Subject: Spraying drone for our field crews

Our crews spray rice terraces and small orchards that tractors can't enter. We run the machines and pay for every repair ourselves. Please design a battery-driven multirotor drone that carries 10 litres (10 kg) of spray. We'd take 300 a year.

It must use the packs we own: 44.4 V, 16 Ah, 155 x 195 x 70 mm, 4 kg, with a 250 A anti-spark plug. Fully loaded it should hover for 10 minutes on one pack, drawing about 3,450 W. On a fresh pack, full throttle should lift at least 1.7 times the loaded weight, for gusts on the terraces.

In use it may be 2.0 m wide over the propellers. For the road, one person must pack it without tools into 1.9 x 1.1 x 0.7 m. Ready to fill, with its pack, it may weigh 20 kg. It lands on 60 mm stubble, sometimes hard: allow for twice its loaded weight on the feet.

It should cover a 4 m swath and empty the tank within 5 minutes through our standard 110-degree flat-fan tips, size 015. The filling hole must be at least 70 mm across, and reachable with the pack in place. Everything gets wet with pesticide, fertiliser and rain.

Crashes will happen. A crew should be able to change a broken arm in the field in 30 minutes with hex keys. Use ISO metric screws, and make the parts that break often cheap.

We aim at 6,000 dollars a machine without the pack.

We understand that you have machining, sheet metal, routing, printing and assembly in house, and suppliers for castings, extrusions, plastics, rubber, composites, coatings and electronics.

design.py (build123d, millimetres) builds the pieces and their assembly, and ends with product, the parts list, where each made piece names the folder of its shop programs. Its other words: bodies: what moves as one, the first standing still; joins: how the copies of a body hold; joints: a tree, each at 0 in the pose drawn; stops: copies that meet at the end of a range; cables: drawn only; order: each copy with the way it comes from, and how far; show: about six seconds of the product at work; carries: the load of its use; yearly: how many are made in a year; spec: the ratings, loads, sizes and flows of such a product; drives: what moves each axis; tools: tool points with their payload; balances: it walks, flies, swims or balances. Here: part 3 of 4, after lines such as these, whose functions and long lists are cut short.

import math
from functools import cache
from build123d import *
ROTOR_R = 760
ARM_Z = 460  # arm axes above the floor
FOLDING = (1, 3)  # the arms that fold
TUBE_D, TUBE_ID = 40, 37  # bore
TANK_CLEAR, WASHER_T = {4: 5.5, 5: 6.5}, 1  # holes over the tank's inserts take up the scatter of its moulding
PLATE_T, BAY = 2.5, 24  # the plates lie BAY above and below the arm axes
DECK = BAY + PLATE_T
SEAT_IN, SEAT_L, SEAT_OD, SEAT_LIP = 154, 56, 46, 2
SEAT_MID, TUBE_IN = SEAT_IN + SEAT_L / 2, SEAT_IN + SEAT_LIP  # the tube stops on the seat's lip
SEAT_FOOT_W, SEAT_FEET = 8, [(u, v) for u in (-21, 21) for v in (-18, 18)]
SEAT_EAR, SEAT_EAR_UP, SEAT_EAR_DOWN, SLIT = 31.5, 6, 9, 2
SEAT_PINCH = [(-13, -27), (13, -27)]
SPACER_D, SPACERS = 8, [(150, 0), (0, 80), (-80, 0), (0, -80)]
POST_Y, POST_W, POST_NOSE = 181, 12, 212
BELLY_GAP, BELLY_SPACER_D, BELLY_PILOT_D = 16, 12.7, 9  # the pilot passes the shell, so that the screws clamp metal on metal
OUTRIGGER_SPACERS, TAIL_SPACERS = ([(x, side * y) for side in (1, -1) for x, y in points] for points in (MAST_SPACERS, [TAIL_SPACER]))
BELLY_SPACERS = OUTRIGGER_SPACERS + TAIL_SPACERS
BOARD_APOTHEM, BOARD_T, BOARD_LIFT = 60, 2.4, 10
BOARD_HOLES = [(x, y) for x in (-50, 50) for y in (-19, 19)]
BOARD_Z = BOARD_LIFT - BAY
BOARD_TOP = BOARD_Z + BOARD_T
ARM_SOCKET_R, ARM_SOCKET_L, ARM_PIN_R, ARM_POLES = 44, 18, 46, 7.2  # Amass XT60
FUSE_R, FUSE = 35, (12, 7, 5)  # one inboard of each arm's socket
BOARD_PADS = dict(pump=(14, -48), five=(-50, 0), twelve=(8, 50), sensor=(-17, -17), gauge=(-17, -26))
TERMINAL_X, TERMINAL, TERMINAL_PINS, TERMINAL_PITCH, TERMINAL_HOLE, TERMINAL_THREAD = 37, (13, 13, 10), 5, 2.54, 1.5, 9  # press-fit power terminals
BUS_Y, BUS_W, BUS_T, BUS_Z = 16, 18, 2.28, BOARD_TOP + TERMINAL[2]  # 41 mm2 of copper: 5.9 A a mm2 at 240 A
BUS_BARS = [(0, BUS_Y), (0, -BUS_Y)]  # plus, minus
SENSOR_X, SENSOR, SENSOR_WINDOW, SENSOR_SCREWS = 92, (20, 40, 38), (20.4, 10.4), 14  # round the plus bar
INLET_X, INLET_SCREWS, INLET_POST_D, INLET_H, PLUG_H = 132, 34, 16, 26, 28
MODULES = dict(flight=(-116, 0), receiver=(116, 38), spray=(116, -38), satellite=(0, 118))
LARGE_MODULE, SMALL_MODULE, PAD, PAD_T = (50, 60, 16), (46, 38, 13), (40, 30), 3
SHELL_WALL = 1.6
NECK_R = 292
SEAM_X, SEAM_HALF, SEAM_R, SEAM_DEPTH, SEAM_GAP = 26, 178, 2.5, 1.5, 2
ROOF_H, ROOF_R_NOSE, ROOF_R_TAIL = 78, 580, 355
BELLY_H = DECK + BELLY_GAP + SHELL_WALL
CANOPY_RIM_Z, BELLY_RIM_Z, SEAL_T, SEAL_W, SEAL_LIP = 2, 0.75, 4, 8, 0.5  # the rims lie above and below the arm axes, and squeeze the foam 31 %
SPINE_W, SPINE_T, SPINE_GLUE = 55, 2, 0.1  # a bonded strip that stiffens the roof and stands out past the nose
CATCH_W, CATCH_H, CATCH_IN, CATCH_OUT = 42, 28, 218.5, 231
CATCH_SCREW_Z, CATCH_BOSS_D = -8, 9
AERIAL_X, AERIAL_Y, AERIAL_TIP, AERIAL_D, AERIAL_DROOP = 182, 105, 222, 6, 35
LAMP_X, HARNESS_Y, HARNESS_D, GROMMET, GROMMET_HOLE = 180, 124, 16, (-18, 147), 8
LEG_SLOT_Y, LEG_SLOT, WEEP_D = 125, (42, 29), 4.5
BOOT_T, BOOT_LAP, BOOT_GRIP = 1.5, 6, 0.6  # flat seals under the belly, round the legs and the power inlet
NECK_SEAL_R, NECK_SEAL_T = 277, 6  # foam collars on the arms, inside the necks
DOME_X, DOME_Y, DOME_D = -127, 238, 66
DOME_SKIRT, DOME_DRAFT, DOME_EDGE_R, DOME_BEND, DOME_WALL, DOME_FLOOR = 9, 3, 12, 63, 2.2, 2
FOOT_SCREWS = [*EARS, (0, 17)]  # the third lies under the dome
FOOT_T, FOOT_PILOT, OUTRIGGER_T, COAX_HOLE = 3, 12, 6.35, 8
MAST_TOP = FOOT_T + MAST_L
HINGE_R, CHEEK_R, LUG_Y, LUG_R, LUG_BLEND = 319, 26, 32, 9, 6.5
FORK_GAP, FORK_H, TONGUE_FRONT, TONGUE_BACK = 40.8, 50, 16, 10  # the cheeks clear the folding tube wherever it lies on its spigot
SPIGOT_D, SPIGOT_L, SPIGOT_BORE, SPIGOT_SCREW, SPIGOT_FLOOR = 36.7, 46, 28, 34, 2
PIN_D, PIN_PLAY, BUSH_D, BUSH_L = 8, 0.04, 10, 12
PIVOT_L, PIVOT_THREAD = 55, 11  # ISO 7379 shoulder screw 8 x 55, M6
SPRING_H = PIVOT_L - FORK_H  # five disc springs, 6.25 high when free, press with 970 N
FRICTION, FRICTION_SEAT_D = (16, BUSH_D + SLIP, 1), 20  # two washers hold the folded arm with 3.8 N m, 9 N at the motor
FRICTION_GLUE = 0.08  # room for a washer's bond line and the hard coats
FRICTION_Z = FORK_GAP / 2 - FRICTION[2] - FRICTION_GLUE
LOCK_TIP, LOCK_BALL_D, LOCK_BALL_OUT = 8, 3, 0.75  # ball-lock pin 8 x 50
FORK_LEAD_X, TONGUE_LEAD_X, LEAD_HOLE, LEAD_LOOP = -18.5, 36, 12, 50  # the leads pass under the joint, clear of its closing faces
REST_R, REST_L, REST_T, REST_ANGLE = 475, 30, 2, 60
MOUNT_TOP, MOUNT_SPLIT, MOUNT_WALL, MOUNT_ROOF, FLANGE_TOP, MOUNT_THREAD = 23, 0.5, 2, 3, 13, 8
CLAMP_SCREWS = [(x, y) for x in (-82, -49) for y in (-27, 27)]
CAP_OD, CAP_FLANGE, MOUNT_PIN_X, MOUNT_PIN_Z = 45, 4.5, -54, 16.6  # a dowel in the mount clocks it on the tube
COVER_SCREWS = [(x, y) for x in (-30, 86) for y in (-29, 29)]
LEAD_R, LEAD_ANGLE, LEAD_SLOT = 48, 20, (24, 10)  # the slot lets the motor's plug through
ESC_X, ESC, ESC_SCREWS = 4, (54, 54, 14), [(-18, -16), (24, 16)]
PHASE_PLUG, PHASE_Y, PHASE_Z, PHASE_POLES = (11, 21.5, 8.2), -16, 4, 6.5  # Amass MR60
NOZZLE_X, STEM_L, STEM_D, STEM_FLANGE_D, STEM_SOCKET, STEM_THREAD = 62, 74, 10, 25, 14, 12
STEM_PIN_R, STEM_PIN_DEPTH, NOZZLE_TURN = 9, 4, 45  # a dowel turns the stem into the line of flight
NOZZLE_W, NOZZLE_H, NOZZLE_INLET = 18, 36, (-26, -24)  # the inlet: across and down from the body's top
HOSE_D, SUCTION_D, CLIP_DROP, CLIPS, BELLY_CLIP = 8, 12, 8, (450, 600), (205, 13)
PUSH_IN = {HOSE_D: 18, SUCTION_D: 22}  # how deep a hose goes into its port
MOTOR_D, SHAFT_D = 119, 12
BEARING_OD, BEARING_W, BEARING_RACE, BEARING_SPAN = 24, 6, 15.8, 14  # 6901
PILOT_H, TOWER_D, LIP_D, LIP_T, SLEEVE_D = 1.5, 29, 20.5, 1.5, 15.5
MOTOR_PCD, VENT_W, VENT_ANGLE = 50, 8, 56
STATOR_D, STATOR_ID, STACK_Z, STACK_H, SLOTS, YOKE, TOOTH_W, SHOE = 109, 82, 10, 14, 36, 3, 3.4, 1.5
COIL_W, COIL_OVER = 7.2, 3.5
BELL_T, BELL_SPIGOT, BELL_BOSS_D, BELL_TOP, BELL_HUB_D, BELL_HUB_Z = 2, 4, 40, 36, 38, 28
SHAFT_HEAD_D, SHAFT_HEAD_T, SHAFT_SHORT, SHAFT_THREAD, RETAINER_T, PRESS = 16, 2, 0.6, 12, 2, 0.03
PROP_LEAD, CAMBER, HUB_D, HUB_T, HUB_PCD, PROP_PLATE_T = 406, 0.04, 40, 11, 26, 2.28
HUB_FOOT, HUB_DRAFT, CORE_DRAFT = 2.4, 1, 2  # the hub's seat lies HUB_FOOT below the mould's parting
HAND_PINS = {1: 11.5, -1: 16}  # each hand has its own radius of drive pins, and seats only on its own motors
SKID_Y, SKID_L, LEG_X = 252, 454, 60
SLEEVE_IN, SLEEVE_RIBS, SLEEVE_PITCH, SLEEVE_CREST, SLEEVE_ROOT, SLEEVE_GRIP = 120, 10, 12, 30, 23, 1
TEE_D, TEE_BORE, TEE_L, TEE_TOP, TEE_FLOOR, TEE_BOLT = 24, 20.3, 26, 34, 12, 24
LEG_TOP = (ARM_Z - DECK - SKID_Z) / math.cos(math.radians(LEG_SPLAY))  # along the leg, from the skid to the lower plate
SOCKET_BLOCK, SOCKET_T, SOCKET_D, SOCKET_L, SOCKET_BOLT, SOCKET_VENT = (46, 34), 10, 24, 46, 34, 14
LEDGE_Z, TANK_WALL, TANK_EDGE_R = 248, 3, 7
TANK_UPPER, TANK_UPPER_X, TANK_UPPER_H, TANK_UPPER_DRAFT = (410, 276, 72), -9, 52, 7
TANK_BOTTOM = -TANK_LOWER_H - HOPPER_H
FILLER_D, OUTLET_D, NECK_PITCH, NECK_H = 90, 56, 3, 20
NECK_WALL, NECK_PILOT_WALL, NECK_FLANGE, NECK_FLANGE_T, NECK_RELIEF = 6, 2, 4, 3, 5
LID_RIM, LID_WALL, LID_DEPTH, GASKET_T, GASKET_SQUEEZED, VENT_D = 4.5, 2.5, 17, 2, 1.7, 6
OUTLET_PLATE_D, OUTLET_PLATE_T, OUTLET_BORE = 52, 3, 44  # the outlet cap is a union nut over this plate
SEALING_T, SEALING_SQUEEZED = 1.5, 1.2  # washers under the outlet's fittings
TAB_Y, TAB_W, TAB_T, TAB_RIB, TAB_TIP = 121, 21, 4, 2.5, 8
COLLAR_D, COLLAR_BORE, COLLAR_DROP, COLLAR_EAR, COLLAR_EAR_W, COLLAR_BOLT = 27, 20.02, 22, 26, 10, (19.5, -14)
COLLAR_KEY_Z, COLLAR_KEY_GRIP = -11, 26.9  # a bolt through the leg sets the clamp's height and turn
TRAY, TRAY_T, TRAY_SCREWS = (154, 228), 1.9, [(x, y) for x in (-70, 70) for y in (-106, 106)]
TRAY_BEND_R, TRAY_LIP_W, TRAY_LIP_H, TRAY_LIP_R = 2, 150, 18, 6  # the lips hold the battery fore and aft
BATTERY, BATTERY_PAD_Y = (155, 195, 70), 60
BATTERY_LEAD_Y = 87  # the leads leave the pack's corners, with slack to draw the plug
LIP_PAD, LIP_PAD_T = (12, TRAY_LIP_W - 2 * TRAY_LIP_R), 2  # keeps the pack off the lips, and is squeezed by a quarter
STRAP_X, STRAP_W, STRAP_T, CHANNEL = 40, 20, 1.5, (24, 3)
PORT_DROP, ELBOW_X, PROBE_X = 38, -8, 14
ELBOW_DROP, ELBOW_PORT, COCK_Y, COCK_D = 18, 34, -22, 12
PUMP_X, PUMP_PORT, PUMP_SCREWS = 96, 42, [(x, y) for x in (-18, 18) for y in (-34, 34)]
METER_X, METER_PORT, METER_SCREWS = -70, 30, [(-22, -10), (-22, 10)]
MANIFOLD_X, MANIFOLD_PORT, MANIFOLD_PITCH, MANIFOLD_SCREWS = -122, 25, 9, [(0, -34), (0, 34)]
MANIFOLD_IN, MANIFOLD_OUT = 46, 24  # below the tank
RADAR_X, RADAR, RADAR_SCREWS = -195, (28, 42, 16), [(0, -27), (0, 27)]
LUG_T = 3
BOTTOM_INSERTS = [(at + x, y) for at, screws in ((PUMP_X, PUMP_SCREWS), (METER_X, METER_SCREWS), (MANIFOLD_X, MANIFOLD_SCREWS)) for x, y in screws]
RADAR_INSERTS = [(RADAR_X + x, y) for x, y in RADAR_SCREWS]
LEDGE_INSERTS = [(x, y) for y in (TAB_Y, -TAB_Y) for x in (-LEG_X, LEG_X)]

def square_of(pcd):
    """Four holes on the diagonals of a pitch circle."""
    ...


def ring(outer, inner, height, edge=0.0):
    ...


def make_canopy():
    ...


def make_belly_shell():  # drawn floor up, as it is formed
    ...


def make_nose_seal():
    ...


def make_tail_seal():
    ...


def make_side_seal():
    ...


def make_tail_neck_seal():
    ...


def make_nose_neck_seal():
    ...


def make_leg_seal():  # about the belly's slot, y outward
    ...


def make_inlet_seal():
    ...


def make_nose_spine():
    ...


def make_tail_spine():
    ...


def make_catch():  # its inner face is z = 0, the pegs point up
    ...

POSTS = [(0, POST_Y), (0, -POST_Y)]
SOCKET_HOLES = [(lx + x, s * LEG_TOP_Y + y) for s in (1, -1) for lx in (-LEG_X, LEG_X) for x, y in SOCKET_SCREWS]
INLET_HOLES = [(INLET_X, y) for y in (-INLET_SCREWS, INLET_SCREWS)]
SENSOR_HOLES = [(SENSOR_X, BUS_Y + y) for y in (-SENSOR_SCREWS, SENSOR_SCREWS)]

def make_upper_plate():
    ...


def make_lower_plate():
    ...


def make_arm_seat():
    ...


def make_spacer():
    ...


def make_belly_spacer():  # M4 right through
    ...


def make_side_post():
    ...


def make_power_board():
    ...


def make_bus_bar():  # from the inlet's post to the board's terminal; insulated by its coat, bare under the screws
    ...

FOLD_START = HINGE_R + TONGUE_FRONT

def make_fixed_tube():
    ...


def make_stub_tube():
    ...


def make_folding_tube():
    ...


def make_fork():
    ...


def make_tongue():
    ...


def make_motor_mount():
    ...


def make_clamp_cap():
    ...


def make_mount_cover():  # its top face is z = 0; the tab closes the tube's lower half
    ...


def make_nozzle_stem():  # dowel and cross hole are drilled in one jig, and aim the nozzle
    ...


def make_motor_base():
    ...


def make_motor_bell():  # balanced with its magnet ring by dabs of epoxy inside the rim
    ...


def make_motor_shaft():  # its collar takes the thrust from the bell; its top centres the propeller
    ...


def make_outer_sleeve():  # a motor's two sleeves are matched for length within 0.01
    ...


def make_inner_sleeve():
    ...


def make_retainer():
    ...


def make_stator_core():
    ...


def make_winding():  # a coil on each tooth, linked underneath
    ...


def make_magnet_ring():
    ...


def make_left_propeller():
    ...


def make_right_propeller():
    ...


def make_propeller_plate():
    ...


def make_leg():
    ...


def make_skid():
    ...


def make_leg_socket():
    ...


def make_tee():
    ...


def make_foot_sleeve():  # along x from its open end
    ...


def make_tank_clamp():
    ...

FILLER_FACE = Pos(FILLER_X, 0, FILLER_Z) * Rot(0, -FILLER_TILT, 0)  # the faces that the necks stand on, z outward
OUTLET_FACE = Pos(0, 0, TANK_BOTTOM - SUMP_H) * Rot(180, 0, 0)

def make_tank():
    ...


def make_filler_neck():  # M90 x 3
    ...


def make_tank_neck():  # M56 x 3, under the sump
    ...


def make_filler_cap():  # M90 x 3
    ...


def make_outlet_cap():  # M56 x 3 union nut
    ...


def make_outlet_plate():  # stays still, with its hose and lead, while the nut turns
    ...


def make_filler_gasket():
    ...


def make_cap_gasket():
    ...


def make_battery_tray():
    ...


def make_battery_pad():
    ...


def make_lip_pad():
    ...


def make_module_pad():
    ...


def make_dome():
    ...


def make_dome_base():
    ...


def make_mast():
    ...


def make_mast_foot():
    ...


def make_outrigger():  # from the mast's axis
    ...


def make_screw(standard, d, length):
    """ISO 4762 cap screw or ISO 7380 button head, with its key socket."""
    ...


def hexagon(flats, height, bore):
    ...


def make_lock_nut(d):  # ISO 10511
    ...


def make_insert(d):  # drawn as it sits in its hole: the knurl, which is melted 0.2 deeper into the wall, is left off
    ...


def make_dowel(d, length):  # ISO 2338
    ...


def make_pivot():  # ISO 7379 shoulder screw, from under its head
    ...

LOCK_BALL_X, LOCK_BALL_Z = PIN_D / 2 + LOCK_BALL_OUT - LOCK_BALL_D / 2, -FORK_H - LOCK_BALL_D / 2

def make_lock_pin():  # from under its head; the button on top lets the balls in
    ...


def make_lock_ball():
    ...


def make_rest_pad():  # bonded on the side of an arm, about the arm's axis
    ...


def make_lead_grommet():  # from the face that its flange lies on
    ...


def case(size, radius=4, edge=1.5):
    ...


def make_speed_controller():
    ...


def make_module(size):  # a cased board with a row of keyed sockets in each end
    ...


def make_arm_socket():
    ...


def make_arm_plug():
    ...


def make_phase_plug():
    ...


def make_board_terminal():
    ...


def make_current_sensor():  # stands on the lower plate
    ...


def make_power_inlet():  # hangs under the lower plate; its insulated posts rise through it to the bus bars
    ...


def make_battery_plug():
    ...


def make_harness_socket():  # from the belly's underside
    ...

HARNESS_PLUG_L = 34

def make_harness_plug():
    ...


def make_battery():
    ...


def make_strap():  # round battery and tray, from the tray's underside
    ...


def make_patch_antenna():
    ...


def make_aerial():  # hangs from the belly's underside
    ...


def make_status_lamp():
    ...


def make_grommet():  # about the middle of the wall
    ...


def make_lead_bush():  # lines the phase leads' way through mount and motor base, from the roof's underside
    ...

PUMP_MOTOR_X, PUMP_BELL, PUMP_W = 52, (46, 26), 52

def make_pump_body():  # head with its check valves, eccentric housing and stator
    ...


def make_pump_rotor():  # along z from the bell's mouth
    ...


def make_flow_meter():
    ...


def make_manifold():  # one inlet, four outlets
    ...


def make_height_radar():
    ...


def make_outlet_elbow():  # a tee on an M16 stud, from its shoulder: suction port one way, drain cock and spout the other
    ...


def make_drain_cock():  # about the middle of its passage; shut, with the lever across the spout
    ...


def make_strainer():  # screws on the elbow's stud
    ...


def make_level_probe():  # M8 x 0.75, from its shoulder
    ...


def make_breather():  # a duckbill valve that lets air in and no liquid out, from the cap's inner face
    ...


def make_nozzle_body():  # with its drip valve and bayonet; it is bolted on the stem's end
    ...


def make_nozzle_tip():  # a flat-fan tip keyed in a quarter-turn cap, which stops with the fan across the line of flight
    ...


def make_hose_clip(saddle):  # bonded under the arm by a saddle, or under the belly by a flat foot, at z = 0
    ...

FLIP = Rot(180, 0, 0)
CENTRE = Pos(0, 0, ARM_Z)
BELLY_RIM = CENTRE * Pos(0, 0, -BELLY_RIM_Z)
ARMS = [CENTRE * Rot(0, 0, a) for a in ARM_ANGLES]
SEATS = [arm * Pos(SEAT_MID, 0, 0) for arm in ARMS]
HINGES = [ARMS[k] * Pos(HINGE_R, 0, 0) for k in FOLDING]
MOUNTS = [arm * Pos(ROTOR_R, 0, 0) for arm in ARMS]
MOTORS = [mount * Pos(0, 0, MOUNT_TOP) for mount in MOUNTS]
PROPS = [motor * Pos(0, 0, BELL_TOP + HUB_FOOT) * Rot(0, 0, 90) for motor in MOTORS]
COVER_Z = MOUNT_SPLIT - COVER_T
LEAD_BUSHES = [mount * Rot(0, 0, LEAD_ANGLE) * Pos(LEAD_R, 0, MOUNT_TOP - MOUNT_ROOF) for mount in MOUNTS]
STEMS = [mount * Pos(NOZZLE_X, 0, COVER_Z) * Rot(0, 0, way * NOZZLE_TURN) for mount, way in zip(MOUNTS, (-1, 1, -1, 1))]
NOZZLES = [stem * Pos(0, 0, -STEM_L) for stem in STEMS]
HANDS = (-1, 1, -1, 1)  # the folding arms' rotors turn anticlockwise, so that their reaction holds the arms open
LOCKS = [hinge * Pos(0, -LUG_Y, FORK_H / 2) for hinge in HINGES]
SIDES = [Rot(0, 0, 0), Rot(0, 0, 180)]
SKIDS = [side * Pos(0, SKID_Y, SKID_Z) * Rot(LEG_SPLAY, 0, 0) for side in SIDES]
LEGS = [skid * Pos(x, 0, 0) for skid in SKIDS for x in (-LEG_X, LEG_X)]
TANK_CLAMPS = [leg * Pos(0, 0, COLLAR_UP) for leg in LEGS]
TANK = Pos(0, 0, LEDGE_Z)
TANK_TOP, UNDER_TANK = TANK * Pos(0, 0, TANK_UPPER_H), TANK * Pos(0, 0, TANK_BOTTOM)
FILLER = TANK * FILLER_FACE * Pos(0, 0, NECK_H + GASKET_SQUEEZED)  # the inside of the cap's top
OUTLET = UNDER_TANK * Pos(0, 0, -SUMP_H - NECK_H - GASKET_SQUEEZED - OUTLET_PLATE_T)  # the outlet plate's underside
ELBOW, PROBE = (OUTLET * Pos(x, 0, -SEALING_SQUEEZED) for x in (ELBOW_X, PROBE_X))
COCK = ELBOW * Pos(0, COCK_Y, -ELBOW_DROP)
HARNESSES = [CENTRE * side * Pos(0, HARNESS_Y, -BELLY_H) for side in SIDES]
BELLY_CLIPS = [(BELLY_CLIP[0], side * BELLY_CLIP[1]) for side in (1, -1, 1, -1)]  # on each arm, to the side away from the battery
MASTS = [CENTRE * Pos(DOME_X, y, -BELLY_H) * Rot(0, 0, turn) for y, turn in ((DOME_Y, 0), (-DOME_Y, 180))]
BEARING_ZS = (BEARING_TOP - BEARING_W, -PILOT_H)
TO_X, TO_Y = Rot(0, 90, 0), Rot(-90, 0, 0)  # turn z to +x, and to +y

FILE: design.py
def on_roof(radius, way):
    """Where a spine starts: on its arc of the roof, half a gap from the seam."""
    return CENTRE * Pos(SEAM_X, 0, ROOF_H - radius) * way * Rot(0, math.degrees(SEAM_GAP / 2 / radius), 0) * Pos(0, 0, radius + SPINE_GLUE)


def spots(frames, points, z=0.0, turn=Rot(0, 0, 0)):
    return [frame * Pos(x, y, z) * turn for frame in frames for x, y in points]


ORIGIN = [(0, 0)]
NECKS = spots(ARMS, [(NECK_SEAL_R, 0)], 0, TO_X)
FASTENERS = {  # standard, size, length, places
    "Seat screw": ("ISO7380", 4, 10, spots(SEATS, SEAT_FEET, -DECK, FLIP) + spots(SEATS, SEAT_FEET, DECK)),
    "Pinch screw": ("ISO4762", 4, 16, spots(SEATS, SEAT_PINCH, SEAT_EAR_UP)),
    "Key screw": ("ISO7380", 4, 10, spots(SEATS, ORIGIN, -DECK, FLIP)),
    "Plate screw": ("ISO7380", 4, 10, spots([CENTRE], SPACERS + POSTS, -DECK, FLIP) + spots([CENTRE], SPACERS + POSTS, DECK)),
    "Socket screw": ("ISO7380", 4, 10, spots([CENTRE], SOCKET_HOLES + BELLY_SPACERS, -BAY)),
    "Belly screw": ("ISO7380", 4, 8, spots([CENTRE], TAIL_SPACERS, -BELLY_H - WASHER_T, FLIP)),

    "Outrigger screw": ("ISO7380", 4, 14, spots([CENTRE], OUTRIGGER_SPACERS, -BELLY_H - OUTRIGGER_T, FLIP)),
    "Board screw": ("ISO7380", 3, 6, spots([CENTRE], BOARD_HOLES, -DECK, FLIP) + spots([CENTRE], BOARD_HOLES, BOARD_TOP)),
    "Inlet screw": ("ISO7380", 3, 8, spots([CENTRE], INLET_HOLES, -BAY)),
    "Sensor screw": ("ISO7380", 3, 8, spots([CENTRE], SENSOR_HOLES, -DECK, FLIP)),
    "Bus screw": ("ISO7380", 6, 10, spots([CENTRE * Pos(x, 0, 0) for x in (TERMINAL_X, INLET_X)], BUS_BARS, BUS_Z + BUS_T)),
    "Foot screw": ("ISO7380", 3, 8, spots(MASTS, FOOT_SCREWS, FOOT_T)),
    "Catch screw": ("ISO4762", 4, 30, [CENTRE * side * Pos(0, CATCH_OUT, CATCH_SCREW_Z) * TO_Y for side in SIDES]),
    "Spigot screw": ("ISO7380", 4, 6, spots(HINGES, [(NECK_R - SPIGOT_SCREW - HINGE_R, 0), (TONGUE_FRONT + SPIGOT_SCREW, 0)], -TUBE_D / 2, FLIP)),
    "Clamp screw": ("ISO4762", 4, 12, spots(MOUNTS, CLAMP_SCREWS, -MOUNT_SPLIT - CAP_FLANGE, FLIP)),
    "Cover screw": ("ISO7380", 3, 8, spots(MOUNTS, COVER_SCREWS, COVER_Z, FLIP)),
    "Controller screw": ("ISO7380", 3, 6, spots(MOUNTS, ESC_SCREWS, COVER_Z, FLIP)),
    "Stem screw": ("ISO7380", 5, 12, spots(MOUNTS, [(NOZZLE_X, 0)], MOUNT_SPLIT)),
    "Nozzle bolt": ("ISO4762", 3, 25, spots(NOZZLES, [(0, NOZZLE_W / 2)], -STEM_SOCKET / 2, TO_Y)),
    "Motor screw": ("ISO4762", 4, 10, spots(MOTORS, square_of(MOTOR_PCD), -MOUNT_ROOF, FLIP)),
    "Retainer screw": ("ISO7380", 5, 12, spots(MOTORS, ORIGIN, -PILOT_H - RETAINER_T, FLIP)),
    "Propeller screw": ("ISO7380", 4, 20, spots(PROPS, square_of(HUB_PCD), HUB_T - HUB_FOOT + PROP_PLATE_T)),
    "Leg bolt": ("ISO4762", 4, 30, [leg * Pos(0, 0, LEG_TOP - SOCKET_BOLT) * Rot(0, 0, 180 * (k % 2 == 0)) * Pos(SOCKET_D / 2, 0, 0) * TO_X for k, leg in enumerate(LEGS)]),
    "Tee bolt": ("ISO4762", 3, 30, [leg * Pos(0, y, z) * TO_Y for leg in LEGS for y, z in ((TEE_D / 2 + 0.3, 0), (TEE_D / 2, TEE_BOLT))]),
    "Collar bolt": ("ISO4762", 4, 16, [clamp * Pos(COLLAR_EAR_W / 2 + 0.05, *COLLAR_BOLT) * TO_X for clamp in TANK_CLAMPS]),
    "Collar key": ("ISO4762", 3, 35, spots(TANK_CLAMPS, [(COLLAR_KEY_GRIP / 2, 0)], COLLAR_KEY_Z, TO_X)),
    "Tank screw": ("ISO7380", 5, 12, spots([TANK], LEDGE_INSERTS, -TAB_T - WASHER_T, FLIP)),
    "Tray screw": ("ISO7380", 4, 10, spots([TANK_TOP], TRAY_SCREWS, TRAY_T + WASHER_T)),
    "Pump screw": ("ISO7380", 4, 10, spots([UNDER_TANK], BOTTOM_INSERTS, -LUG_T, FLIP) + spots([TANK], RADAR_INSERTS, -LUG_T, FLIP)),
}


def nuts_on(bolt, grips):
    places = FASTENERS[bolt][3]
    return [place * Pos(0, 0, -grips[k % len(grips)]) * FLIP for k, place in enumerate(places)]


NUTS = {"Pivot nut": (6, spots(HINGES, [(0, LUG_Y)], FORK_H / 2 + 1.6)), "Nozzle nut": (3, nuts_on("Nozzle bolt", [NOZZLE_W])), "Leg nut": (4, nuts_on("Leg bolt", [SOCKET_D])),
        "Tee nut": (3, nuts_on("Tee bolt", [TEE_D + 0.6, TEE_D])), "Collar nut": (4, nuts_on("Collar bolt", [COLLAR_EAR_W + 0.1])), "Key nut": (3, nuts_on("Collar key", [COLLAR_KEY_GRIP]))}


def copies(piece, places):
    return [place * piece for place in places]


def screws(name):
    standard, d, length, places = FASTENERS[name]
    return copies(make_screw(standard, d, length), places)


def nuts(name):
    return copies(make_lock_nut(NUTS[name][0]), NUTS[name][1])


if __name__ == "__main__":
    assembly = Compound(children=[
        CENTRE * Pos(0, 0, -DECK) * make_lower_plate(),  # Lower plate-1
        CENTRE * Pos(0, 0, BAY) * make_upper_plate(),  # Upper plate-1
        *copies(make_arm_seat(), SEATS),  # Arm seat
        *copies(make_spacer(), spots([CENTRE], SPACERS, -BAY)),  # Spacer
        *copies(make_side_post(), [CENTRE * side * Pos(0, POST_Y, 0) for side in SIDES]),  # Side post
        *copies(make_belly_spacer(), spots([CENTRE], BELLY_SPACERS, -DECK - BELLY_GAP)),  # Belly spacer
        CENTRE * make_canopy(),  # Canopy-1
        CENTRE * FLIP * make_belly_shell(),  # Belly shell-1
        on_roof(ROOF_R_NOSE, SIDES[1]) * make_nose_spine(),  # Nose spine-1
        on_roof(ROOF_R_TAIL, SIDES[0]) * make_tail_spine(),  # Tail spine-1
        BELLY_RIM * make_nose_seal(),  # Nose seal-1
        BELLY_RIM * make_tail_seal(),  # Tail seal-1
        *copies(make_side_seal(), [BELLY_RIM, BELLY_RIM * Pos(0, 0, SEAL_T) * FLIP]),  # Side seal
        *copies(make_tail_neck_seal(), [NECKS[0], NECKS[3] * Pos(0, 0, NECK_SEAL_T) * FLIP]),  # Tail neck seal
        *copies(make_nose_neck_seal(), [NECKS[1], NECKS[2] * Pos(0, 0, NECK_SEAL_T) * FLIP]),  # Nose neck seal
        *copies(make_leg_seal(), spots([CENTRE * side for side in SIDES], [(-LEG_X, LEG_SLOT_Y), (LEG_X, LEG_SLOT_Y)], -BELLY_H - BOOT_T)),  # Leg seal
        CENTRE * Pos(INLET_X, 0, -BELLY_H - BOOT_T) * make_inlet_seal(),  # Inlet seal-1
        *copies(make_catch(), [CENTRE * side * Pos(0, CATCH_IN, 0) * Rot(90, 0, 0) for side in SIDES]),  # Catch
        *copies(make_fixed_tube(), [arm * Pos(TUBE_IN, 0, 0) for arm in ARMS[::2]]),  # Fixed tube
        *copies(make_stub_tube(), [ARMS[k] * Pos(TUBE_IN, 0, 0) for k in FOLDING]),  # Stub tube
        *copies(make_folding_tube(), [ARMS[k] * Pos(FOLD_START, 0, 0) for k in FOLDING]),  # Folding tube
        *copies(make_fork(), HINGES),  # Fork
        *copies(make_tongue(), HINGES),  # Tongue
        *copies(ring(BUSH_D, PIN_D + 0.02, BUSH_L), [hinge * Pos(0, LUG_Y, z) for hinge in HINGES for z in (-TUBE_D / 2, TUBE_D / 2 - BUSH_L)]),  # Pivot bush
        *copies(ring(*FRICTION), [hinge * Pos(0, LUG_Y, z) for hinge in HINGES for z in (-FORK_GAP / 2, FRICTION_Z + FRICTION_GLUE)]),  # Friction washer
        *copies(make_pivot(), spots(HINGES, [(0, LUG_Y)], FORK_H / 2 - PIVOT_L)),  # Pivot
        *copies(ring(16, PIN_D + 0.2, SPRING_H), spots(HINGES, [(0, LUG_Y)], FORK_H / 2 - PIVOT_L)),  # Disc springs
        *copies(ring(12, 6.4, 1.6), spots(HINGES, [(0, LUG_Y)], FORK_H / 2)),  # Pivot washer
        *copies(make_lock_pin(), LOCKS),  # Lock pin
        *copies(make_lock_ball(), spots(LOCKS, [(-LOCK_BALL_X, 0), (LOCK_BALL_X, 0)], LOCK_BALL_Z)),  # Lock ball
        *copies(make_lead_grommet(), [hinge * Pos(x, 0, z) for hinge in HINGES for x, z in ((FORK_LEAD_X, -FORK_H / 2), (TONGUE_LEAD_X, -TUBE_D / 2))]),  # Lead grommet
        *copies(make_rest_pad(), [ARMS[(k + 1) % 4] * Pos(REST_R, 0, 0) * Rot(-REST_ANGLE / 2, 0, 0) for k in FOLDING]),  # Rest pad
        *copies(make_motor_mount(), MOUNTS),  # Motor mount
        *copies(make_clamp_cap(), MOUNTS),  # Clamp cap
        *copies(make_dowel(4, 6), spots(MOUNTS, [(MOUNT_PIN_X, 0)], MOUNT_PIN_Z)),  # Mount pin
        *copies(make_mount_cover(), spots(MOUNTS, ORIGIN, MOUNT_SPLIT)),  # Mount cover
        *copies(make_lead_bush(), LEAD_BUSHES),  # Lead bush
        *copies(make_speed_controller(), spots(MOUNTS, ORIGIN, MOUNT_SPLIT)),  # Speed controller
        *copies(make_phase_plug(), spots(MOUNTS, [(ESC_X + ESC[0] / 2 + PHASE_PLUG[0], PHASE_Y)], MOUNT_SPLIT + PHASE_Z)),  # Phase plug
        *copies(make_nozzle_stem(), STEMS),  # Nozzle stem
        *copies(make_dowel(3, 6), spots(STEMS, [(STEM_PIN_R, 0)], -STEM_PIN_DEPTH)),  # Stem pin
        *copies(make_nozzle_body(), NOZZLES),  # Nozzle body
        *copies(make_nozzle_tip(), spots(NOZZLES, ORIGIN, -NOZZLE_H)),  # Nozzle tip
        *copies(make_hose_clip(True), spots(ARMS, [(u, 0) for u in CLIPS], -TUBE_D / 2)),  # Hose clip
        *copies(make_hose_clip(False), [arm * Pos(*at, -BELLY_H) for arm, at in zip(ARMS, BELLY_CLIPS)]),  # Belly clip
        *copies(make_motor_base(), MOTORS),  # Motor base
        *copies(make_stator_core(), MOTORS),  # Stator core
        *copies(make_winding(), MOTORS),  # Winding
        *copies(ring(BEARING_OD, BEARING_RACE + 0.6, BEARING_W), [motor * Pos(0, 0, z) for motor in MOTORS for z in BEARING_ZS]),  # Bearing outer ring
        *copies(ring(BEARING_RACE, SHAFT_D, BEARING_W), [motor * Pos(0, 0, z) for motor in MOTORS for z in BEARING_ZS]),  # Bearing inner ring
        *copies(make_outer_sleeve(), spots(MOTORS, ORIGIN, BEARING_W - PILOT_H)),  # Outer sleeve
        *copies(make_inner_sleeve(), spots(MOTORS, ORIGIN, BEARING_W - PILOT_H)),  # Inner sleeve
        *copies(make_motor_shaft(), MOTORS),  # Motor shaft
        *copies(make_retainer(), spots(MOTORS, ORIGIN, -PILOT_H - RETAINER_T)),  # Retainer
        *copies(make_motor_bell(), MOTORS),  # Motor bell
        *copies(make_magnet_ring(), MOTORS),  # Magnet ring
        *copies(make_dowel(3, 16), [motor * Pos(side * HAND_PINS[hand], 0, BELL_HUB_Z) for motor, hand in zip(MOTORS, HANDS) for side in (1, -1)]),  # Drive pin
        *copies(make_left_propeller(), PROPS[1::2]),  # Left propeller
        *copies(make_right_propeller(), PROPS[::2]),  # Right propeller
        *copies(make_propeller_plate(), spots(PROPS, ORIGIN, HUB_T - HUB_FOOT)),  # Propeller plate
        *copies(make_leg_socket(), spots(LEGS, ORIGIN, LEG_TOP)),  # Leg socket
        *copies(make_leg(), spots(LEGS, ORIGIN, TEE_FLOOR, Rot(0, -90, 0))),  # Leg
        *copies(make_tee(), LEGS),  # Tee
        *copies(make_skid(), spots(SKIDS, [(-SKID_L / 2, 0)])),  # Skid
        *copies(make_foot_sleeve(), [skid * end * Pos(SLEEVE_IN, 0, 0) for skid in SKIDS for end in SIDES]),  # Foot sleeve
        *copies(make_tank_clamp(), TANK_CLAMPS),  # Tank clamp
        TANK * make_tank(),  # Tank-1
        TANK * FILLER_FACE * make_filler_neck(),  # Filler neck-1
        TANK * OUTLET_FACE * make_tank_neck(),  # Tank neck-1
        *copies(make_insert(5), spots([TANK], LEDGE_INSERTS, 0, FLIP)),  # Ledge insert
        *copies(make_insert(4), spots([TANK_TOP], TRAY_SCREWS) + spots([UNDER_TANK], BOTTOM_INSERTS, 0, FLIP) + spots([TANK], RADAR_INSERTS, 0, FLIP)),  # Tank insert
        FILLER * make_filler_cap(),  # Filler cap-1
        FILLER * Pos(0, 0, -GASKET_T) * make_filler_gasket(),  # Filler gasket-1
        FILLER * make_breather(),  # Breather-1
        OUTLET * FLIP * make_outlet_cap(),  # Outlet cap-1
        OUTLET * make_outlet_plate(),  # Outlet plate-1
        OUTLET * Pos(0, 0, OUTLET_PLATE_T) * make_cap_gasket(),  # Cap gasket-1
        ELBOW * make_outlet_elbow(),  # Outlet elbow-1
        COCK * make_drain_cock(),  # Drain cock-1
        ELBOW * ring(22, 16, SEALING_T),  # Elbow seal-1
        OUTLET * Pos(ELBOW_X, 0, OUTLET_PLATE_T) * make_strainer(),  # Strainer-1
        PROBE * make_level_probe(),  # Level probe-1
        PROBE * ring(12, 8, SEALING_T),  # Probe seal-1
        OUTLET * Pos(PROBE_X, 0, OUTLET_PLATE_T) * Rot(0, 0, 30) * hexagon(13, 4, 8),  # Probe nut-1
        UNDER_TANK * Pos(PUMP_X, 0, 0) * make_pump_body(),  # Pump body-1
        UNDER_TANK * Pos(PUMP_X + PUMP_MOTOR_X, 0, -PORT_DROP) * TO_X * make_pump_rotor(),  # Pump rotor-1
        UNDER_TANK * Pos(METER_X, 0, 0) * make_flow_meter(),  # Flow meter-1
        UNDER_TANK * Pos(MANIFOLD_X, 0, 0) * make_manifold(),  # Manifold-1
        TANK * Pos(RADAR_X, 0, 0) * make_height_radar(),  # Height radar-1
        TANK_TOP * make_battery_tray(),  # Battery tray-1
        *copies(ring(12, 4.3, WASHER_T), spots([TANK_TOP], TRAY_SCREWS, TRAY_T)),  # Tray washer
        *copies(ring(12, 4.3, WASHER_T), spots([CENTRE], TAIL_SPACERS, -BELLY_H - WASHER_T)),  # Belly washer
        *copies(ring(10, 5.3, WASHER_T), spots([TANK], LEDGE_INSERTS, -TAB_T - WASHER_T)),  # Tank washer
        *copies(make_battery_pad(), spots([TANK_TOP], [(0, -BATTERY_PAD_Y), (0, BATTERY_PAD_Y)], TRAY_T)),  # Battery pad
        *copies(make_lip_pad(), spots([TANK_TOP * side for side in SIDES], [(-TRAY[0] / 2 - TRAY_BEND_R, 0)], TRAY_LIP_H - LIP_PAD[0] / 2, TO_X)),  # Lip pad
        TANK_TOP * Pos(0, 0, TRAY_T + PAD_T) * make_battery(),  # Battery-1
        *copies(make_strap(), spots([TANK_TOP], [(-STRAP_X, 0), (STRAP_X, 0)])),  # Battery strap
        CENTRE * Pos(INLET_X, 0, -DECK) * make_power_inlet(),  # Power inlet-1
        CENTRE * Pos(INLET_X, 0, -DECK - INLET_H) * make_battery_plug(),  # Battery plug-1
        CENTRE * Pos(0, 0, BOARD_Z) * make_power_board(),  # Power board-1
        *copies(make_board_terminal(), spots([CENTRE * Pos(TERMINAL_X, 0, 0)], BUS_BARS, BOARD_TOP)),  # Board terminal
        *copies(make_bus_bar(), spots([CENTRE], BUS_BARS, BUS_Z)),  # Bus bar
        CENTRE * Pos(SENSOR_X, BUS_Y, -BAY) * make_current_sensor(),  # Current sensor-1
        *copies(hexagon(5.5, BOARD_LIFT, 3), spots([CENTRE], BOARD_HOLES, -BAY)),  # Standoff
        *copies(make_arm_socket(), spots(ARMS, [(ARM_SOCKET_R, 0)], BOARD_TOP)),  # Arm socket
        *copies(case(FUSE, 1, 0.5), spots(ARMS, [(FUSE_R, 0)], BOARD_TOP)),  # Arm fuse
        *copies(make_arm_plug(), spots(ARMS, [(ARM_SOCKET_R + ARM_SOCKET_L, 0)], BOARD_TOP)),  # Arm plug
        *copies(make_module_pad(), spots([CENTRE], MODULES.values(), DECK)),  # Module pad
        CENTRE * Pos(*MODULES["flight"], DECK + PAD_T) * make_module(LARGE_MODULE),  # Flight controller-1
        CENTRE * Pos(*MODULES["receiver"], DECK + PAD_T) * make_module(SMALL_MODULE),  # Radio receiver-1
        CENTRE * Pos(*MODULES["spray"], DECK + PAD_T) * make_module(SMALL_MODULE),  # Spray module-1
        CENTRE * Pos(*MODULES["satellite"], DECK + PAD_T) * make_module(LARGE_MODULE),  # Satellite receiver-1
        *copies(make_aerial(), spots([CENTRE], [(AERIAL_X, AERIAL_Y), (AERIAL_X, -AERIAL_Y)], -BELLY_H)),  # Aerial
        *copies(hexagon(10, 3.2, 6), spots([CENTRE], [(AERIAL_X, AERIAL_Y), (AERIAL_X, -AERIAL_Y)], SHELL_WALL - BELLY_H)),  # Aerial nut
        CENTRE * Pos(LAMP_X, 0, -BELLY_H) * make_status_lamp(),  # Status lamp-1
        CENTRE * Pos(LAMP_X, 0, SHELL_WALL - BELLY_H) * hexagon(18, 6, 12),  # Lamp nut-1
        *copies(make_grommet(), spots([CENTRE], [GROMMET, (GROMMET[0], -GROMMET[1])], SHELL_WALL / 2 - BELLY_H)),  # Grommet
        *copies(make_harness_socket(), HARNESSES),  # Harness socket
        *copies(hexagon(22, 5, HARNESS_D), spots(HARNESSES, ORIGIN, SHELL_WALL)),  # Harness nut
        *copies(make_harness_plug(), spots(HARNESSES, ORIGIN, -3)),  # Harness plug
        *copies(make_outrigger(), [CENTRE * Pos(DOME_X, DOME_Y, -BELLY_H - OUTRIGGER_T), CENTRE * Pos(DOME_X, -DOME_Y, -BELLY_H) * FLIP]),  # Outrigger
        *copies(make_mast_foot(), MASTS),  # Mast foot
        *copies(make_mast(), spots(MASTS, ORIGIN, FOOT_T, Rot(0, -90, 0))),  # Mast
        *copies(make_dome_base(), spots(MASTS, ORIGIN, MAST_TOP)),  # Dome base
        *copies(make_patch_antenna(), spots(MASTS, ORIGIN, MAST_TOP + DOME_FLOOR)),  # Patch antenna
        *copies(make_dome(), spots(MASTS, ORIGIN, MAST_TOP)),  # Dome
        *screws("Seat screw"),  # Seat screw
        *screws("Pinch screw"),  # Pinch screw
        *screws("Plate screw"),  # Plate screw
        *screws("Socket screw"),  # Socket screw
        *screws("Belly screw"),  # Belly screw
        *screws("Outrigger screw"),  # Outrigger screw
        *screws("Board screw"),  # Board screw
        *screws("Inlet screw"),  # Inlet screw
        *screws("Sensor screw"),  # Sensor screw
        *screws("Bus screw"),  # Bus screw
        *screws("Foot screw"),  # Foot screw
        *screws("Catch screw"),  # Catch screw
        *screws("Spigot screw"),  # Spigot screw
        *screws("Clamp screw"),  # Clamp screw
        *screws("Key screw"),  # Key screw
        *screws("Cover screw"),  # Cover screw
        *screws("Controller screw"),  # Controller screw
        *screws("Stem screw"),  # Stem screw
        *screws("Nozzle bolt"),  # Nozzle bolt
        *screws("Motor screw"),  # Motor screw
        *screws("Retainer screw"),  # Retainer screw
        *screws("Propeller screw"),  # Propeller screw
        *screws("Leg bolt"),  # Leg bolt
        *screws("Tee bolt"),  # Tee bolt
        *screws("Collar bolt"),  # Collar bolt
        *screws("Collar key"),  # Collar key
        *screws("Tank screw"),  # Tank screw
        *screws("Tray screw"),  # Tray screw
        *screws("Pump screw"),  # Pump screw
        *nuts("Pivot nut"),  # Pivot nut
        *nuts("Nozzle nut"),  # Nozzle nut
        *nuts("Key nut"),  # Key nut
        *nuts("Leg nut"),  # Leg nut
        *nuts("Tee nut"),  # Tee nut
        *nuts("Collar nut"),  # Collar nut
    ])


# ================================================================ cables and hoses
ARM_BODIES = ["frame", "arm 2", "frame", "arm 4"]
BEND = 3.2  # bend radius, in diameters


def route(frame, corners, radius, body="frame"):
    """Points and directions along straight runs joined by bends of that radius."""
    corners = [(frame * Pos(*p)).position if isinstance(p, tuple) else p for p in corners]
    ways = [(b - a).normalized() for a, b in zip(corners, corners[1:])]
    points = [(corners[0], ways[0])]
    for corner, before, after in zip(corners[1:], ways, ways[1:]):
        back = radius * math.tan(math.radians(before.get_angle(after)) / 2)
        points += [(corner - before * back, before), (corner + after * back, after)]
    return [[body, tuple(p), tuple(way)] for p, way in points + [(corners[-1], ways[-1])]]


def cable(d, colour, frame, corners, body="frame"):
    return {"d": d, "finish": f"{colour} rubber", "through": route(frame, corners, BEND * d, body)}


def hose(d, corners):
    return {"d": d, "finish": "clear", "through": route(UNDER_TANK, corners, BEND * d)}


def arm_cable(k, d, finish, inboard, outboard):
    """A lead or hose that runs out along arm k; where the arm folds it hangs free between the two lists."""
    return {"d": d, "finish": finish, "through": route(ARMS[k], inboard, BEND * d) + route(ARMS[k], outboard, BEND * d, ARM_BODIES[k])}


def arm_lead(k, d, colour, inboard, v, z):
    """A lead inside arm k. At a fold it leaves through a grommet, hangs in a loop of 130 that spans 55 open and 85 at most, and goes in through another."""
    if k not in FOLDING:
        return arm_cable(k, d, f"{colour} rubber", [*inboard, (SEAT_IN + SEAT_L, v, z)], [(FOLD_START, v, z), (ESC_IN, v, z)])
    across, along = (math.copysign(2.3, v), 0) if v else (0, 3.3)  # its place in the grommets
    down, up = HINGE_R + FORK_LEAD_X + along, HINGE_R + TONGUE_LEAD_X - along
    return arm_cable(k, d, f"{colour} rubber", [*inboard, (SEAT_IN + SEAT_L, v, z), (NECK_R - SPIGOT_L, across, z), (down, across, z), (down, across, -LEAD_LOOP)],
                     [(up, across, -LEAD_LOOP), (up, across, z), (up + 50, across, z), (up + 100, v, z), (ESC_IN, v, z)])


def centre(x, y, z):
    return Vector(x, y, ARM_Z + z)


def at(frame, *point):
    return (frame * Pos(*point)).position


LARGE_Z, SMALL_Z = DECK + PAD_T + LARGE_MODULE[2] / 2, DECK + PAD_T + SMALL_MODULE[2] / 2
FLIGHT_AFT, FLIGHT_FORE = (MODULES["flight"][0] + s * (LARGE_MODULE[0] / 2 - 1) for s in (1, -1))
SMALL_AFT, SMALL_FORE = (MODULES["receiver"][0] + s * (SMALL_MODULE[0] / 2 - 1) for s in (1, -1))
RECEIVER_YS, SPRAY_YS = ([MODULES[name][1] + y for y in (-10, 0, 10)] for name in ("receiver", "spray"))  # their sockets
ESC_IN, PHASE_END = ROTOR_R + ESC_X - ESC[0] / 2, ESC_X + ESC[0] / 2 + 2 * PHASE_PLUG[0]
PLUG_END, PLUG_Z = ARM_SOCKET_R + ARM_SOCKET_L + 12, BOARD_TOP + 4
TANK_SIDE, UNDER = 148, LEDGE_Z + TANK_BOTTOM - ARM_Z
HARNESS_TOP, HARNESS_END = 10 - BELLY_H, -BELLY_H - 3 - HARNESS_PLUG_L
POLES = ((1, "red"), (-1, "black"))

def down_the_side(x, side, z):
    """From a harness plug past the tank to the height z."""
    return [(x, side * HARNESS_Y, HARNESS_END), (x, side * HARNESS_Y, HARNESS_END - 20), (2 * x, side * TANK_SIDE, -150), (2 * x, side * TANK_SIDE, z)]


def phase_lead(k, pole, colour):
    """From the plug round a slack loop, which lets the cover come down 40, and up into the winding."""
    y, z, turn = PHASE_Y + pole * PHASE_POLES, MOUNT_SPLIT + PHASE_Z + PHASE_PLUG[2] / 2 - 1, 80 - 4 * pole
    x, back, _ = Vector(LEAD_R, -5 * pole).rotate(Axis.Z, LEAD_ANGLE)
    corners = [(PHASE_END, y, z), (turn, y, z), (turn, back, z), (x, back, z), (x, back, MOUNT_TOP + STACK_Z - COIL_OVER - 1)]
    return {"d": 3.5, "finish": f"{colour} rubber", "through": route(MOUNTS[k], corners, 10.5, ARM_BODIES[k])}


def arm_harness(k):
    side, aft = (1 if k < 2 else -1), (1 if k in (0, 3) else -1)
    socket = side * (10 if aft > 0 else 20)
    power = [arm_lead(k, 4.5, colour, [(PLUG_END, s * ARM_POLES / 2, PLUG_Z), (95, s * ARM_POLES / 2, PLUG_Z), (135, s * 8, 6)], s * 8, 6) for s, colour in POLES]
    signal = arm_lead(k, 2.5, "white", [centre(FLIGHT_AFT, socket, LARGE_Z), centre(-50 + 10 * aft, socket, LARGE_Z), (48, -5, 15), (135, 0, 10.5)], 0, 10.5)
    phases = [phase_lead(k, pole, colour) for pole, colour in ((-1, "red"), (0, "yellow"), (1, "blue"))]
    x, z = MANIFOLD_X + aft * MANIFOLD_PITCH, LEDGE_Z + TANK_BOTTOM - MANIFOLD_OUT
    across = [Vector(x, side * 120, z), Vector(45, side * 120, z), Vector(100, side * 155, 170)] if aft > 0 else [Vector(x, side * 155, z)]
    (u, v), under_belly, under_arm = BELLY_CLIPS[k], -BELLY_H - CLIP_DROP, -TUBE_D / 2 - CLIP_DROP
    sag = [(u + 60, v, under_belly), (HINGE_R, v, under_belly - 35), (HINGE_R + 30, v, under_belly - 35)] if k in FOLDING else [(u + 20, v, under_belly)]
    inlet = [at(NOZZLES[k], NOZZLE_INLET[0] + x, 0, NOZZLE_INLET[1]) for x in (-30, PUSH_IN[HOSE_D])]
    spray = arm_cable(k, HOSE_D, "clear", [Vector(x, side * (MANIFOLD_PORT - PUSH_IN[HOSE_D]), z), *across, Vector(aft * 100, side * 155, 330), (u - 50, v, under_belly), *sag],
                      [(CLIPS[0] - 10, 0, under_arm), (CLIPS[1] + 30, 0, under_arm), (ROTOR_R - 60, 0, COVER_Z - STEM_L), *inlet])
    return [*power, signal, *phases, spray]


def lanyard(n, k):
    """Steel cord from the lock pin's neck to an eyelet under the tongue's spigot screw, long enough to draw the pin."""
    way = lambda *v: tuple(at(HINGES[n], *v) - HINGES[n].position)
    neck = [f"lock pin {k + 1}", tuple(at(LOCKS[n], PIN_D / 2 + 1, 0, 7)), way(1, 0, 0)]
    corners = [(LUG_R + 14, -LUG_Y + 6, 10), (LUG_R + 14, -LUG_Y + 6, -60), (TONGUE_FRONT + SPIGOT_SCREW, -8, -60), (TONGUE_FRONT + SPIGOT_SCREW, -8, -TUBE_D / 2 - 1), (TONGUE_FRONT + SPIGOT_SCREW, -3.8, -TUBE_D / 2 - 1)]
    return {"d": 1, "finish": "blackened steel", "through": [neck, *route(HINGES[n], corners, BEND, ARM_BODIES[k])]}


BATTERY_Z = LEDGE_Z + TANK_UPPER_H + TRAY_LIP_H + 12 - ARM_Z
ANTENNA_Z = MAST_TOP + DOME_FLOOR - BELLY_H
SUCTION_Z = at(ELBOW, 0, 0, -ELBOW_DROP).Z - UNDER_TANK.position.Z
CABLES = [
    *(lead for k in range(4) for lead in arm_harness(k)), *(lanyard(n, k) for n, k in enumerate(FOLDING)),
    *(cable(11, colour, CENTRE, [(BATTERY[0] / 2, s * BATTERY_LEAD_Y, BATTERY_Z), (INLET_X, s * BATTERY_LEAD_Y, BATTERY_Z), (INLET_X, s * BUS_Y, BATTERY_Z), (INLET_X, s * BUS_Y, -DECK - INLET_H - PLUG_H)])
      for s, colour in POLES),
    cable(3, "red", CENTRE, [(*BOARD_PADS["five"], BOARD_TOP), (*BOARD_PADS["five"], LARGE_Z), (FLIGHT_AFT, 0, LARGE_Z)]),
    cable(3, "grey", CENTRE, [(*BOARD_PADS["sensor"], BOARD_TOP), (*BOARD_PADS["sensor"], 12), (40, 2, 10), (SENSOR_X - SENSOR[0] / 2, 2, 10)]),
    cable(3, "grey", CENTRE, [(*BOARD_PADS["gauge"], BOARD_TOP), (*BOARD_PADS["gauge"], 8), (-60, -16, 8), (-150, -16, 8), (-180, 0, 8), (-180, 0, LARGE_Z), (FLIGHT_FORE, 0, LARGE_Z)]),
    cable(3, "red", CENTRE, [(*BOARD_PADS["twelve"], BOARD_TOP), (*BOARD_PADS["twelve"], 44), (62, SPRAY_YS[2], SMALL_Z), (SMALL_FORE, SPRAY_YS[2], SMALL_Z)]),
    cable(4, "grey", CENTRE, [(FLIGHT_FORE, 20, LARGE_Z), (-155, 20, LARGE_Z), (-155, 56, LARGE_Z), (-60, 98, LARGE_Z), (-24, 98, LARGE_Z)]),
    cable(4, "grey", CENTRE, [(FLIGHT_FORE, 10, LARGE_Z), (-163, 10, LARGE_Z), (-163, 72, 33), (40, 72, 33), (70, RECEIVER_YS[1], SMALL_Z), (SMALL_FORE, RECEIVER_YS[1], SMALL_Z)]),
    cable(4, "grey", CENTRE, [(FLIGHT_FORE, -20, LARGE_Z), (-160, -20, LARGE_Z), (-160, -70, 33), (35, -70, 33), (65, SPRAY_YS[1], SMALL_Z), (SMALL_FORE, SPRAY_YS[1], SMALL_Z)]),
    cable(3, "grey", CENTRE, [(LAMP_X, 0, 9 - BELLY_H), (LAMP_X, 0, 5), (165, SPRAY_YS[2], SMALL_Z), (SMALL_AFT, SPRAY_YS[2], SMALL_Z)]),
    cable(2, "black", CENTRE, [(AERIAL_X, AERIAL_Y, 7 - BELLY_H), (AERIAL_X, AERIAL_Y, 5), (174, 80, 34), (160, RECEIVER_YS[2], SMALL_Z), (SMALL_AFT, RECEIVER_YS[2], SMALL_Z)]),
    cable(2, "black", CENTRE, [(AERIAL_X, -AERIAL_Y, 7 - BELLY_H), (AERIAL_X, -AERIAL_Y, 0), (190, -50, 22), (174, RECEIVER_YS[0], SMALL_Z), (SMALL_AFT, RECEIVER_YS[0], SMALL_Z)]),
    *(cable(3, "black", CENTRE, [(DOME_X, s * DOME_Y, ANTENNA_Z), (DOME_X, s * DOME_Y, -68), (-95, s * 185, -68), (-35, s * 170, -68), (GROMMET[0], s * GROMMET[1], -68), (GROMMET[0], s * GROMMET[1], 0), *inside])
      for s, inside in ((1, [(-52, 138, 10), (-52, 138, LARGE_Z), (-24, 138, LARGE_Z)]), (-1, [(-22, -72, 16), (-12, -40, 20), (20, 10, 52), (52, 108, LARGE_Z), (24, 108, LARGE_Z)]))),
    # to the two harness sockets: pump supply, pump speed and flow meter on one side, level probe and radar on the other
    cable(5, "black", CENTRE, [(*BOARD_PADS["pump"], BOARD_TOP), (*BOARD_PADS["pump"], 10), (14, -90, 10), (4.5, -HARNESS_Y, 10), (4.5, -HARNESS_Y, HARNESS_TOP)]),
    cable(2.5, "white", CENTRE, [(SMALL_FORE, SPRAY_YS[0], SMALL_Z), (80, SPRAY_YS[0], SMALL_Z), (62, -135, SMALL_Z), (58, -135, 4), (0, -HARNESS_Y - 4, 4), (0, -HARNESS_Y - 4, HARNESS_TOP)]),
    cable(3, "grey", CENTRE, [(SMALL_AFT, SPRAY_YS[0], SMALL_Z), (168, SPRAY_YS[0], SMALL_Z), (168, -48, -14), (80, -62, -18), (40, -100, -12), (-4, -HARNESS_Y, -8), (-4, -HARNESS_Y, HARNESS_TOP)]),
    cable(3, "grey", CENTRE, [(SMALL_AFT, SPRAY_YS[1], SMALL_Z), (174, SPRAY_YS[1], SMALL_Z), (172, -20, 0), (160, 50, -8), (80, 62, -18), (40, 100, -12), (4, HARNESS_Y, -8), (4, HARNESS_Y, HARNESS_TOP)]),
    cable(4, "black", CENTRE, [(FLIGHT_FORE, -10, LARGE_Z), (-172, -10, LARGE_Z), (-174, -6, 0), (-140, 40, -10), (-70, 70, -18), (-35, 100, -12), (-3, HARNESS_Y, -8), (-3, HARNESS_Y, HARNESS_TOP)]),
    # from the two harness plugs
    cable(5, "black", CENTRE, [*down_the_side(4.5, -1, UNDER + 5), (PUMP_X + 4, -70, UNDER - 16), (PUMP_X + 4, -PUMP_W / 2, UNDER - 16)]),
    cable(2.5, "white", CENTRE, [*down_the_side(0, -1, UNDER + 2), (PUMP_X - 4, -66, UNDER - 16), (PUMP_X - 4, -PUMP_W / 2, UNDER - 16)]),
    cable(3, "grey", CENTRE, [*down_the_side(-4, -1, UNDER + 5), (METER_X, -70, UNDER - 16), (METER_X, -13, UNDER - 16)]),
    cable(3, "grey", CENTRE, [*down_the_side(4, 1, UNDER - 74), (PROBE_X, 0, UNDER - 74), at(PROBE, 0, 0, -12)]),
    cable(4, "black", CENTRE, [*down_the_side(-3, 1, UNDER + 60), (-90, 135, UNDER + 60), (RADAR_X, 85, UNDER - TANK_BOTTOM - 11), (RADAR_X, RADAR[1] / 2, UNDER - TANK_BOTTOM - 11)]),
    # three loops of hose, each long enough to push in and draw out with the units in place
    hose(SUCTION_D, [(ELBOW_X, ELBOW_PORT - PUSH_IN[SUCTION_D], SUCTION_Z), (ELBOW_X, 95, SUCTION_Z), (PUMP_X, 95, -PORT_DROP), (PUMP_X, PUMP_PORT - PUSH_IN[SUCTION_D], -PORT_DROP)]),
    hose(HOSE_D, [(x, -y, -PORT_DROP) for x, y in ((PUMP_X, PUMP_PORT - PUSH_IN[HOSE_D]), (PUMP_X, 85), (METER_X, 85), (METER_X, METER_PORT - PUSH_IN[HOSE_D]))]),
    hose(HOSE_D, [(METER_X, METER_PORT - PUSH_IN[HOSE_D], -PORT_DROP), (METER_X, 75, -PORT_DROP), (MANIFOLD_X, 75, -MANIFOLD_IN), (MANIFOLD_X, MANIFOLD_PORT - PUSH_IN[HOSE_D], -MANIFOLD_IN)]),
]


# ================================================================ product
def made(name, material, finish, **words):
    return {name: {"folder": name.lower().replace(" ", "_"), "material": material, "finish": finish, **words}}


def bought(name, what, finish, material, grams, **words):
    return {name: {"bought": what, "finish": finish, "material": material, "grams": grams, **words}}


def thread(male, d, pitch, start, end):
    return {"male": male, "d": d, "pitch": pitch, "from": start, "to": end}


def named(piece, first, last=None):
    return [f"{piece}-{n}" for n in range(first, (last or first) + 1)]


def of(k, **counts):
    """The copies of set k, from how many of each piece a set has."""
    return [copy for piece, n in counts.items() for copy in named(piece.replace("_", " "), k * n + 1, k * n + n)]


def every(fastener):
    return named(fastener, 1, len(FASTENERS[fastener][3]))


def toward(frame, *way):
    return tuple(round(v, 6) for v in (frame * Pos(*way)).position - frame.position)


def put(pieces, way=None, travel=40, **words):
    step = {"put": [pieces] if isinstance(pieces, str) else pieces, **words}
    return step | {"from": way, "travel": travel} if way else step


ALUMINIUM, SHEET, STAINLESS = "aluminium 6061-T6", "aluminium 5052-H32", "stainless steel 303"
NYLON = "PA6-GF30"  # glass-filled nylon, in which the propellers are moulded too
LAMINATE = "phenolic laminate"
CARBON_EPOXY = "carbon fibre epoxy"  # 100 GPa along the tubes
WHITE, MILKY, CARBON = "#f6f6f8 plastic", "#eeeee6 plastic", "#282b31 plastic"
RED, GREY, BLACK = "#fa282e anodised", "#3b3c3e anodised", "#1e2023 anodised"
STATOR_KIT, PUMP = "wound stator 109 x 14, 36 slots, 100 rpm/V, 44.4 V 80 A", "diaphragm pump 5 L/min with brushless motor and driver, 44.4 V 60 W"
DARK_SCREWS = ("Propeller screw", "Tee bolt", "Catch screw")
PROPELLERS = ["Right propeller-1", "Left propeller-1", "Right propeller-2", "Left propeller-2"]
ROOT_TUBES = ["Fixed tube-1", "Stub tube-1", "Fixed tube-2", "Stub tube-2"]
NECK_SEALS = ["Tail neck seal-1", "Nose neck seal-1", "Nose neck seal-2", "Tail neck seal-2"]
OUTER_TUBES = ["Fixed tube-1", "Folding tube-1", "Fixed tube-2", "Folding tube-2"]
MODULE_NAMES = ["Flight controller-1", "Radio receiver-1", "Spray module-1", "Satellite receiver-1"]
TANK_INSERTS = named("Tank insert", 1, len(TRAY_SCREWS + BOTTOM_INSERTS + RADAR_INSERTS))
SEALS = ["Nose seal-1", "Tail seal-1", "Side seal-1", "Side seal-2"]
LOCK_PIN, NOZZLE, OUTLET_TEE = ("ball-lock pin 8 x 50 with button and lanyard", "nozzle body for a 10 mm stem, with drip valve, 8 mm push-in and flat-fan tip 110-015 in a quarter-turn cap",
                                "bulkhead tee M16 with 12 mm push-in and drain cock")
LOCK_LIFT, BALL_TRAVEL = LOCK_TIP + (FORK_H + FORK_GAP) / 2 + 0.4, LOCK_BALL_OUT + 0.1  # so far the pin is drawn to free the tongue
BALLS = {k: {f"ball {k + 1}{end}": (f"Lock ball-{2 * n + i}", toward(HINGES[n], way, 0, 0)) for i, end, way in ((1, "a", 1), (2, "b", -1))} for n, k in enumerate(FOLDING)}  # copy, and its way in
BALLS_IN, BALLS_OUT = ({ball: travel for k in FOLDING for ball in BALLS[k]} for travel in (BALL_TRAVEL, 0))


def neck_thread(d):
    return [thread(True, d, NECK_PITCH, (0, 0, NECK_H - 2), (0, 0, NECK_FLANGE_T + NECK_RELIEF))]


def lid_thread(d):
    return [thread(False, d, NECK_PITCH, (0, 0, -LID_DEPTH), (0, 0, -NECK_RELIEF))]


PIECES = {
    **made("Lower plate", CARBON_EPOXY, CARBON), **made("Upper plate", CARBON_EPOXY, CARBON), **made("Arm seat", ALUMINIUM, BLACK),
    **made("Spacer", ALUMINIUM, RED), **made("Belly spacer", ALUMINIUM, RED), **made("Side post", ALUMINIUM, BLACK),
    **made("Canopy", "ASA", WHITE), **made("Belly shell", "ASA", WHITE), **made("Catch", "acetal (POM)", "#3b3c3e plastic"),
    **made("Nose spine", "ASA", "#fa282e plastic"), **made("Tail spine", "ASA", "#fa282e plastic"),
    **made("Nose seal", "foam", "light grey rubber"), **made("Tail seal", "foam", "light grey rubber"), **made("Side seal", "foam", "light grey rubber"),
    **made("Nose neck seal", "foam", "light grey rubber"), **made("Tail neck seal", "foam", "light grey rubber"),
    **made("Leg seal", "rubber EPDM", "black rubber"), **made("Inlet seal", "rubber EPDM", "black rubber"),
    **made("Fixed tube", CARBON_EPOXY, CARBON), **made("Stub tube", CARBON_EPOXY, CARBON), **made("Folding tube", CARBON_EPOXY, CARBON),
    **made("Fork", ALUMINIUM, GREY), **made("Tongue", ALUMINIUM, GREY),
    **made("Motor mount", ALUMINIUM, RED), **made("Clamp cap", ALUMINIUM, RED), **made("Mount cover", SHEET, RED), **made("Nozzle stem", ALUMINIUM, BLACK),
    **made("Motor base", ALUMINIUM, GREY), **made("Motor bell", ALUMINIUM, GREY), **made("Motor shaft", "stainless steel 420", "stainless steel"),
    **made("Outer sleeve", ALUMINIUM, "aluminium"), **made("Inner sleeve", ALUMINIUM, "aluminium"), **made("Retainer", STAINLESS, "stainless steel"),
    **made("Left propeller", NYLON, "#3b3c3e plastic"), **made("Right propeller", NYLON, "#3b3c3e plastic"), **made("Propeller plate", SHEET, GREY),
    **made("Leg socket", ALUMINIUM, BLACK), **made("Leg", LAMINATE, CARBON), **made("Skid", LAMINATE, CARBON), **made("Tee", NYLON, "#1e2023 plastic"),
    **made("Foot sleeve", "rubber EPDM", "black rubber"), **made("Tank clamp", NYLON, "#1e2023 plastic"),
    **made("Tank", "HDPE", MILKY), **made("Filler neck", "HDPE", MILKY, threads=neck_thread(FILLER_D)), **made("Tank neck", "HDPE", MILKY, threads=neck_thread(OUTLET_D)),
    **made("Filler cap", "PP", "black plastic", threads=lid_thread(FILLER_D)), **made("Outlet cap", "PP", "black plastic", threads=lid_thread(OUTLET_D)), **made("Outlet plate", "acetal (POM)", "black plastic"),
    **made("Filler gasket", "rubber FKM", "black rubber"), **made("Cap gasket", "rubber FKM", "black rubber"),
    **made("Battery tray", SHEET, BLACK), **made("Battery pad", "foam", "black rubber"), **made("Lip pad", "foam", "black rubber"), **made("Module pad", "foam", "dark grey rubber"),
    **made("Outrigger", SHEET, "white paint"), **made("Mast foot", "PBT-GF30", WHITE), **made("Mast", LAMINATE, CARBON), **made("Dome base", "ASA", WHITE), **made("Dome", "ASA", WHITE),
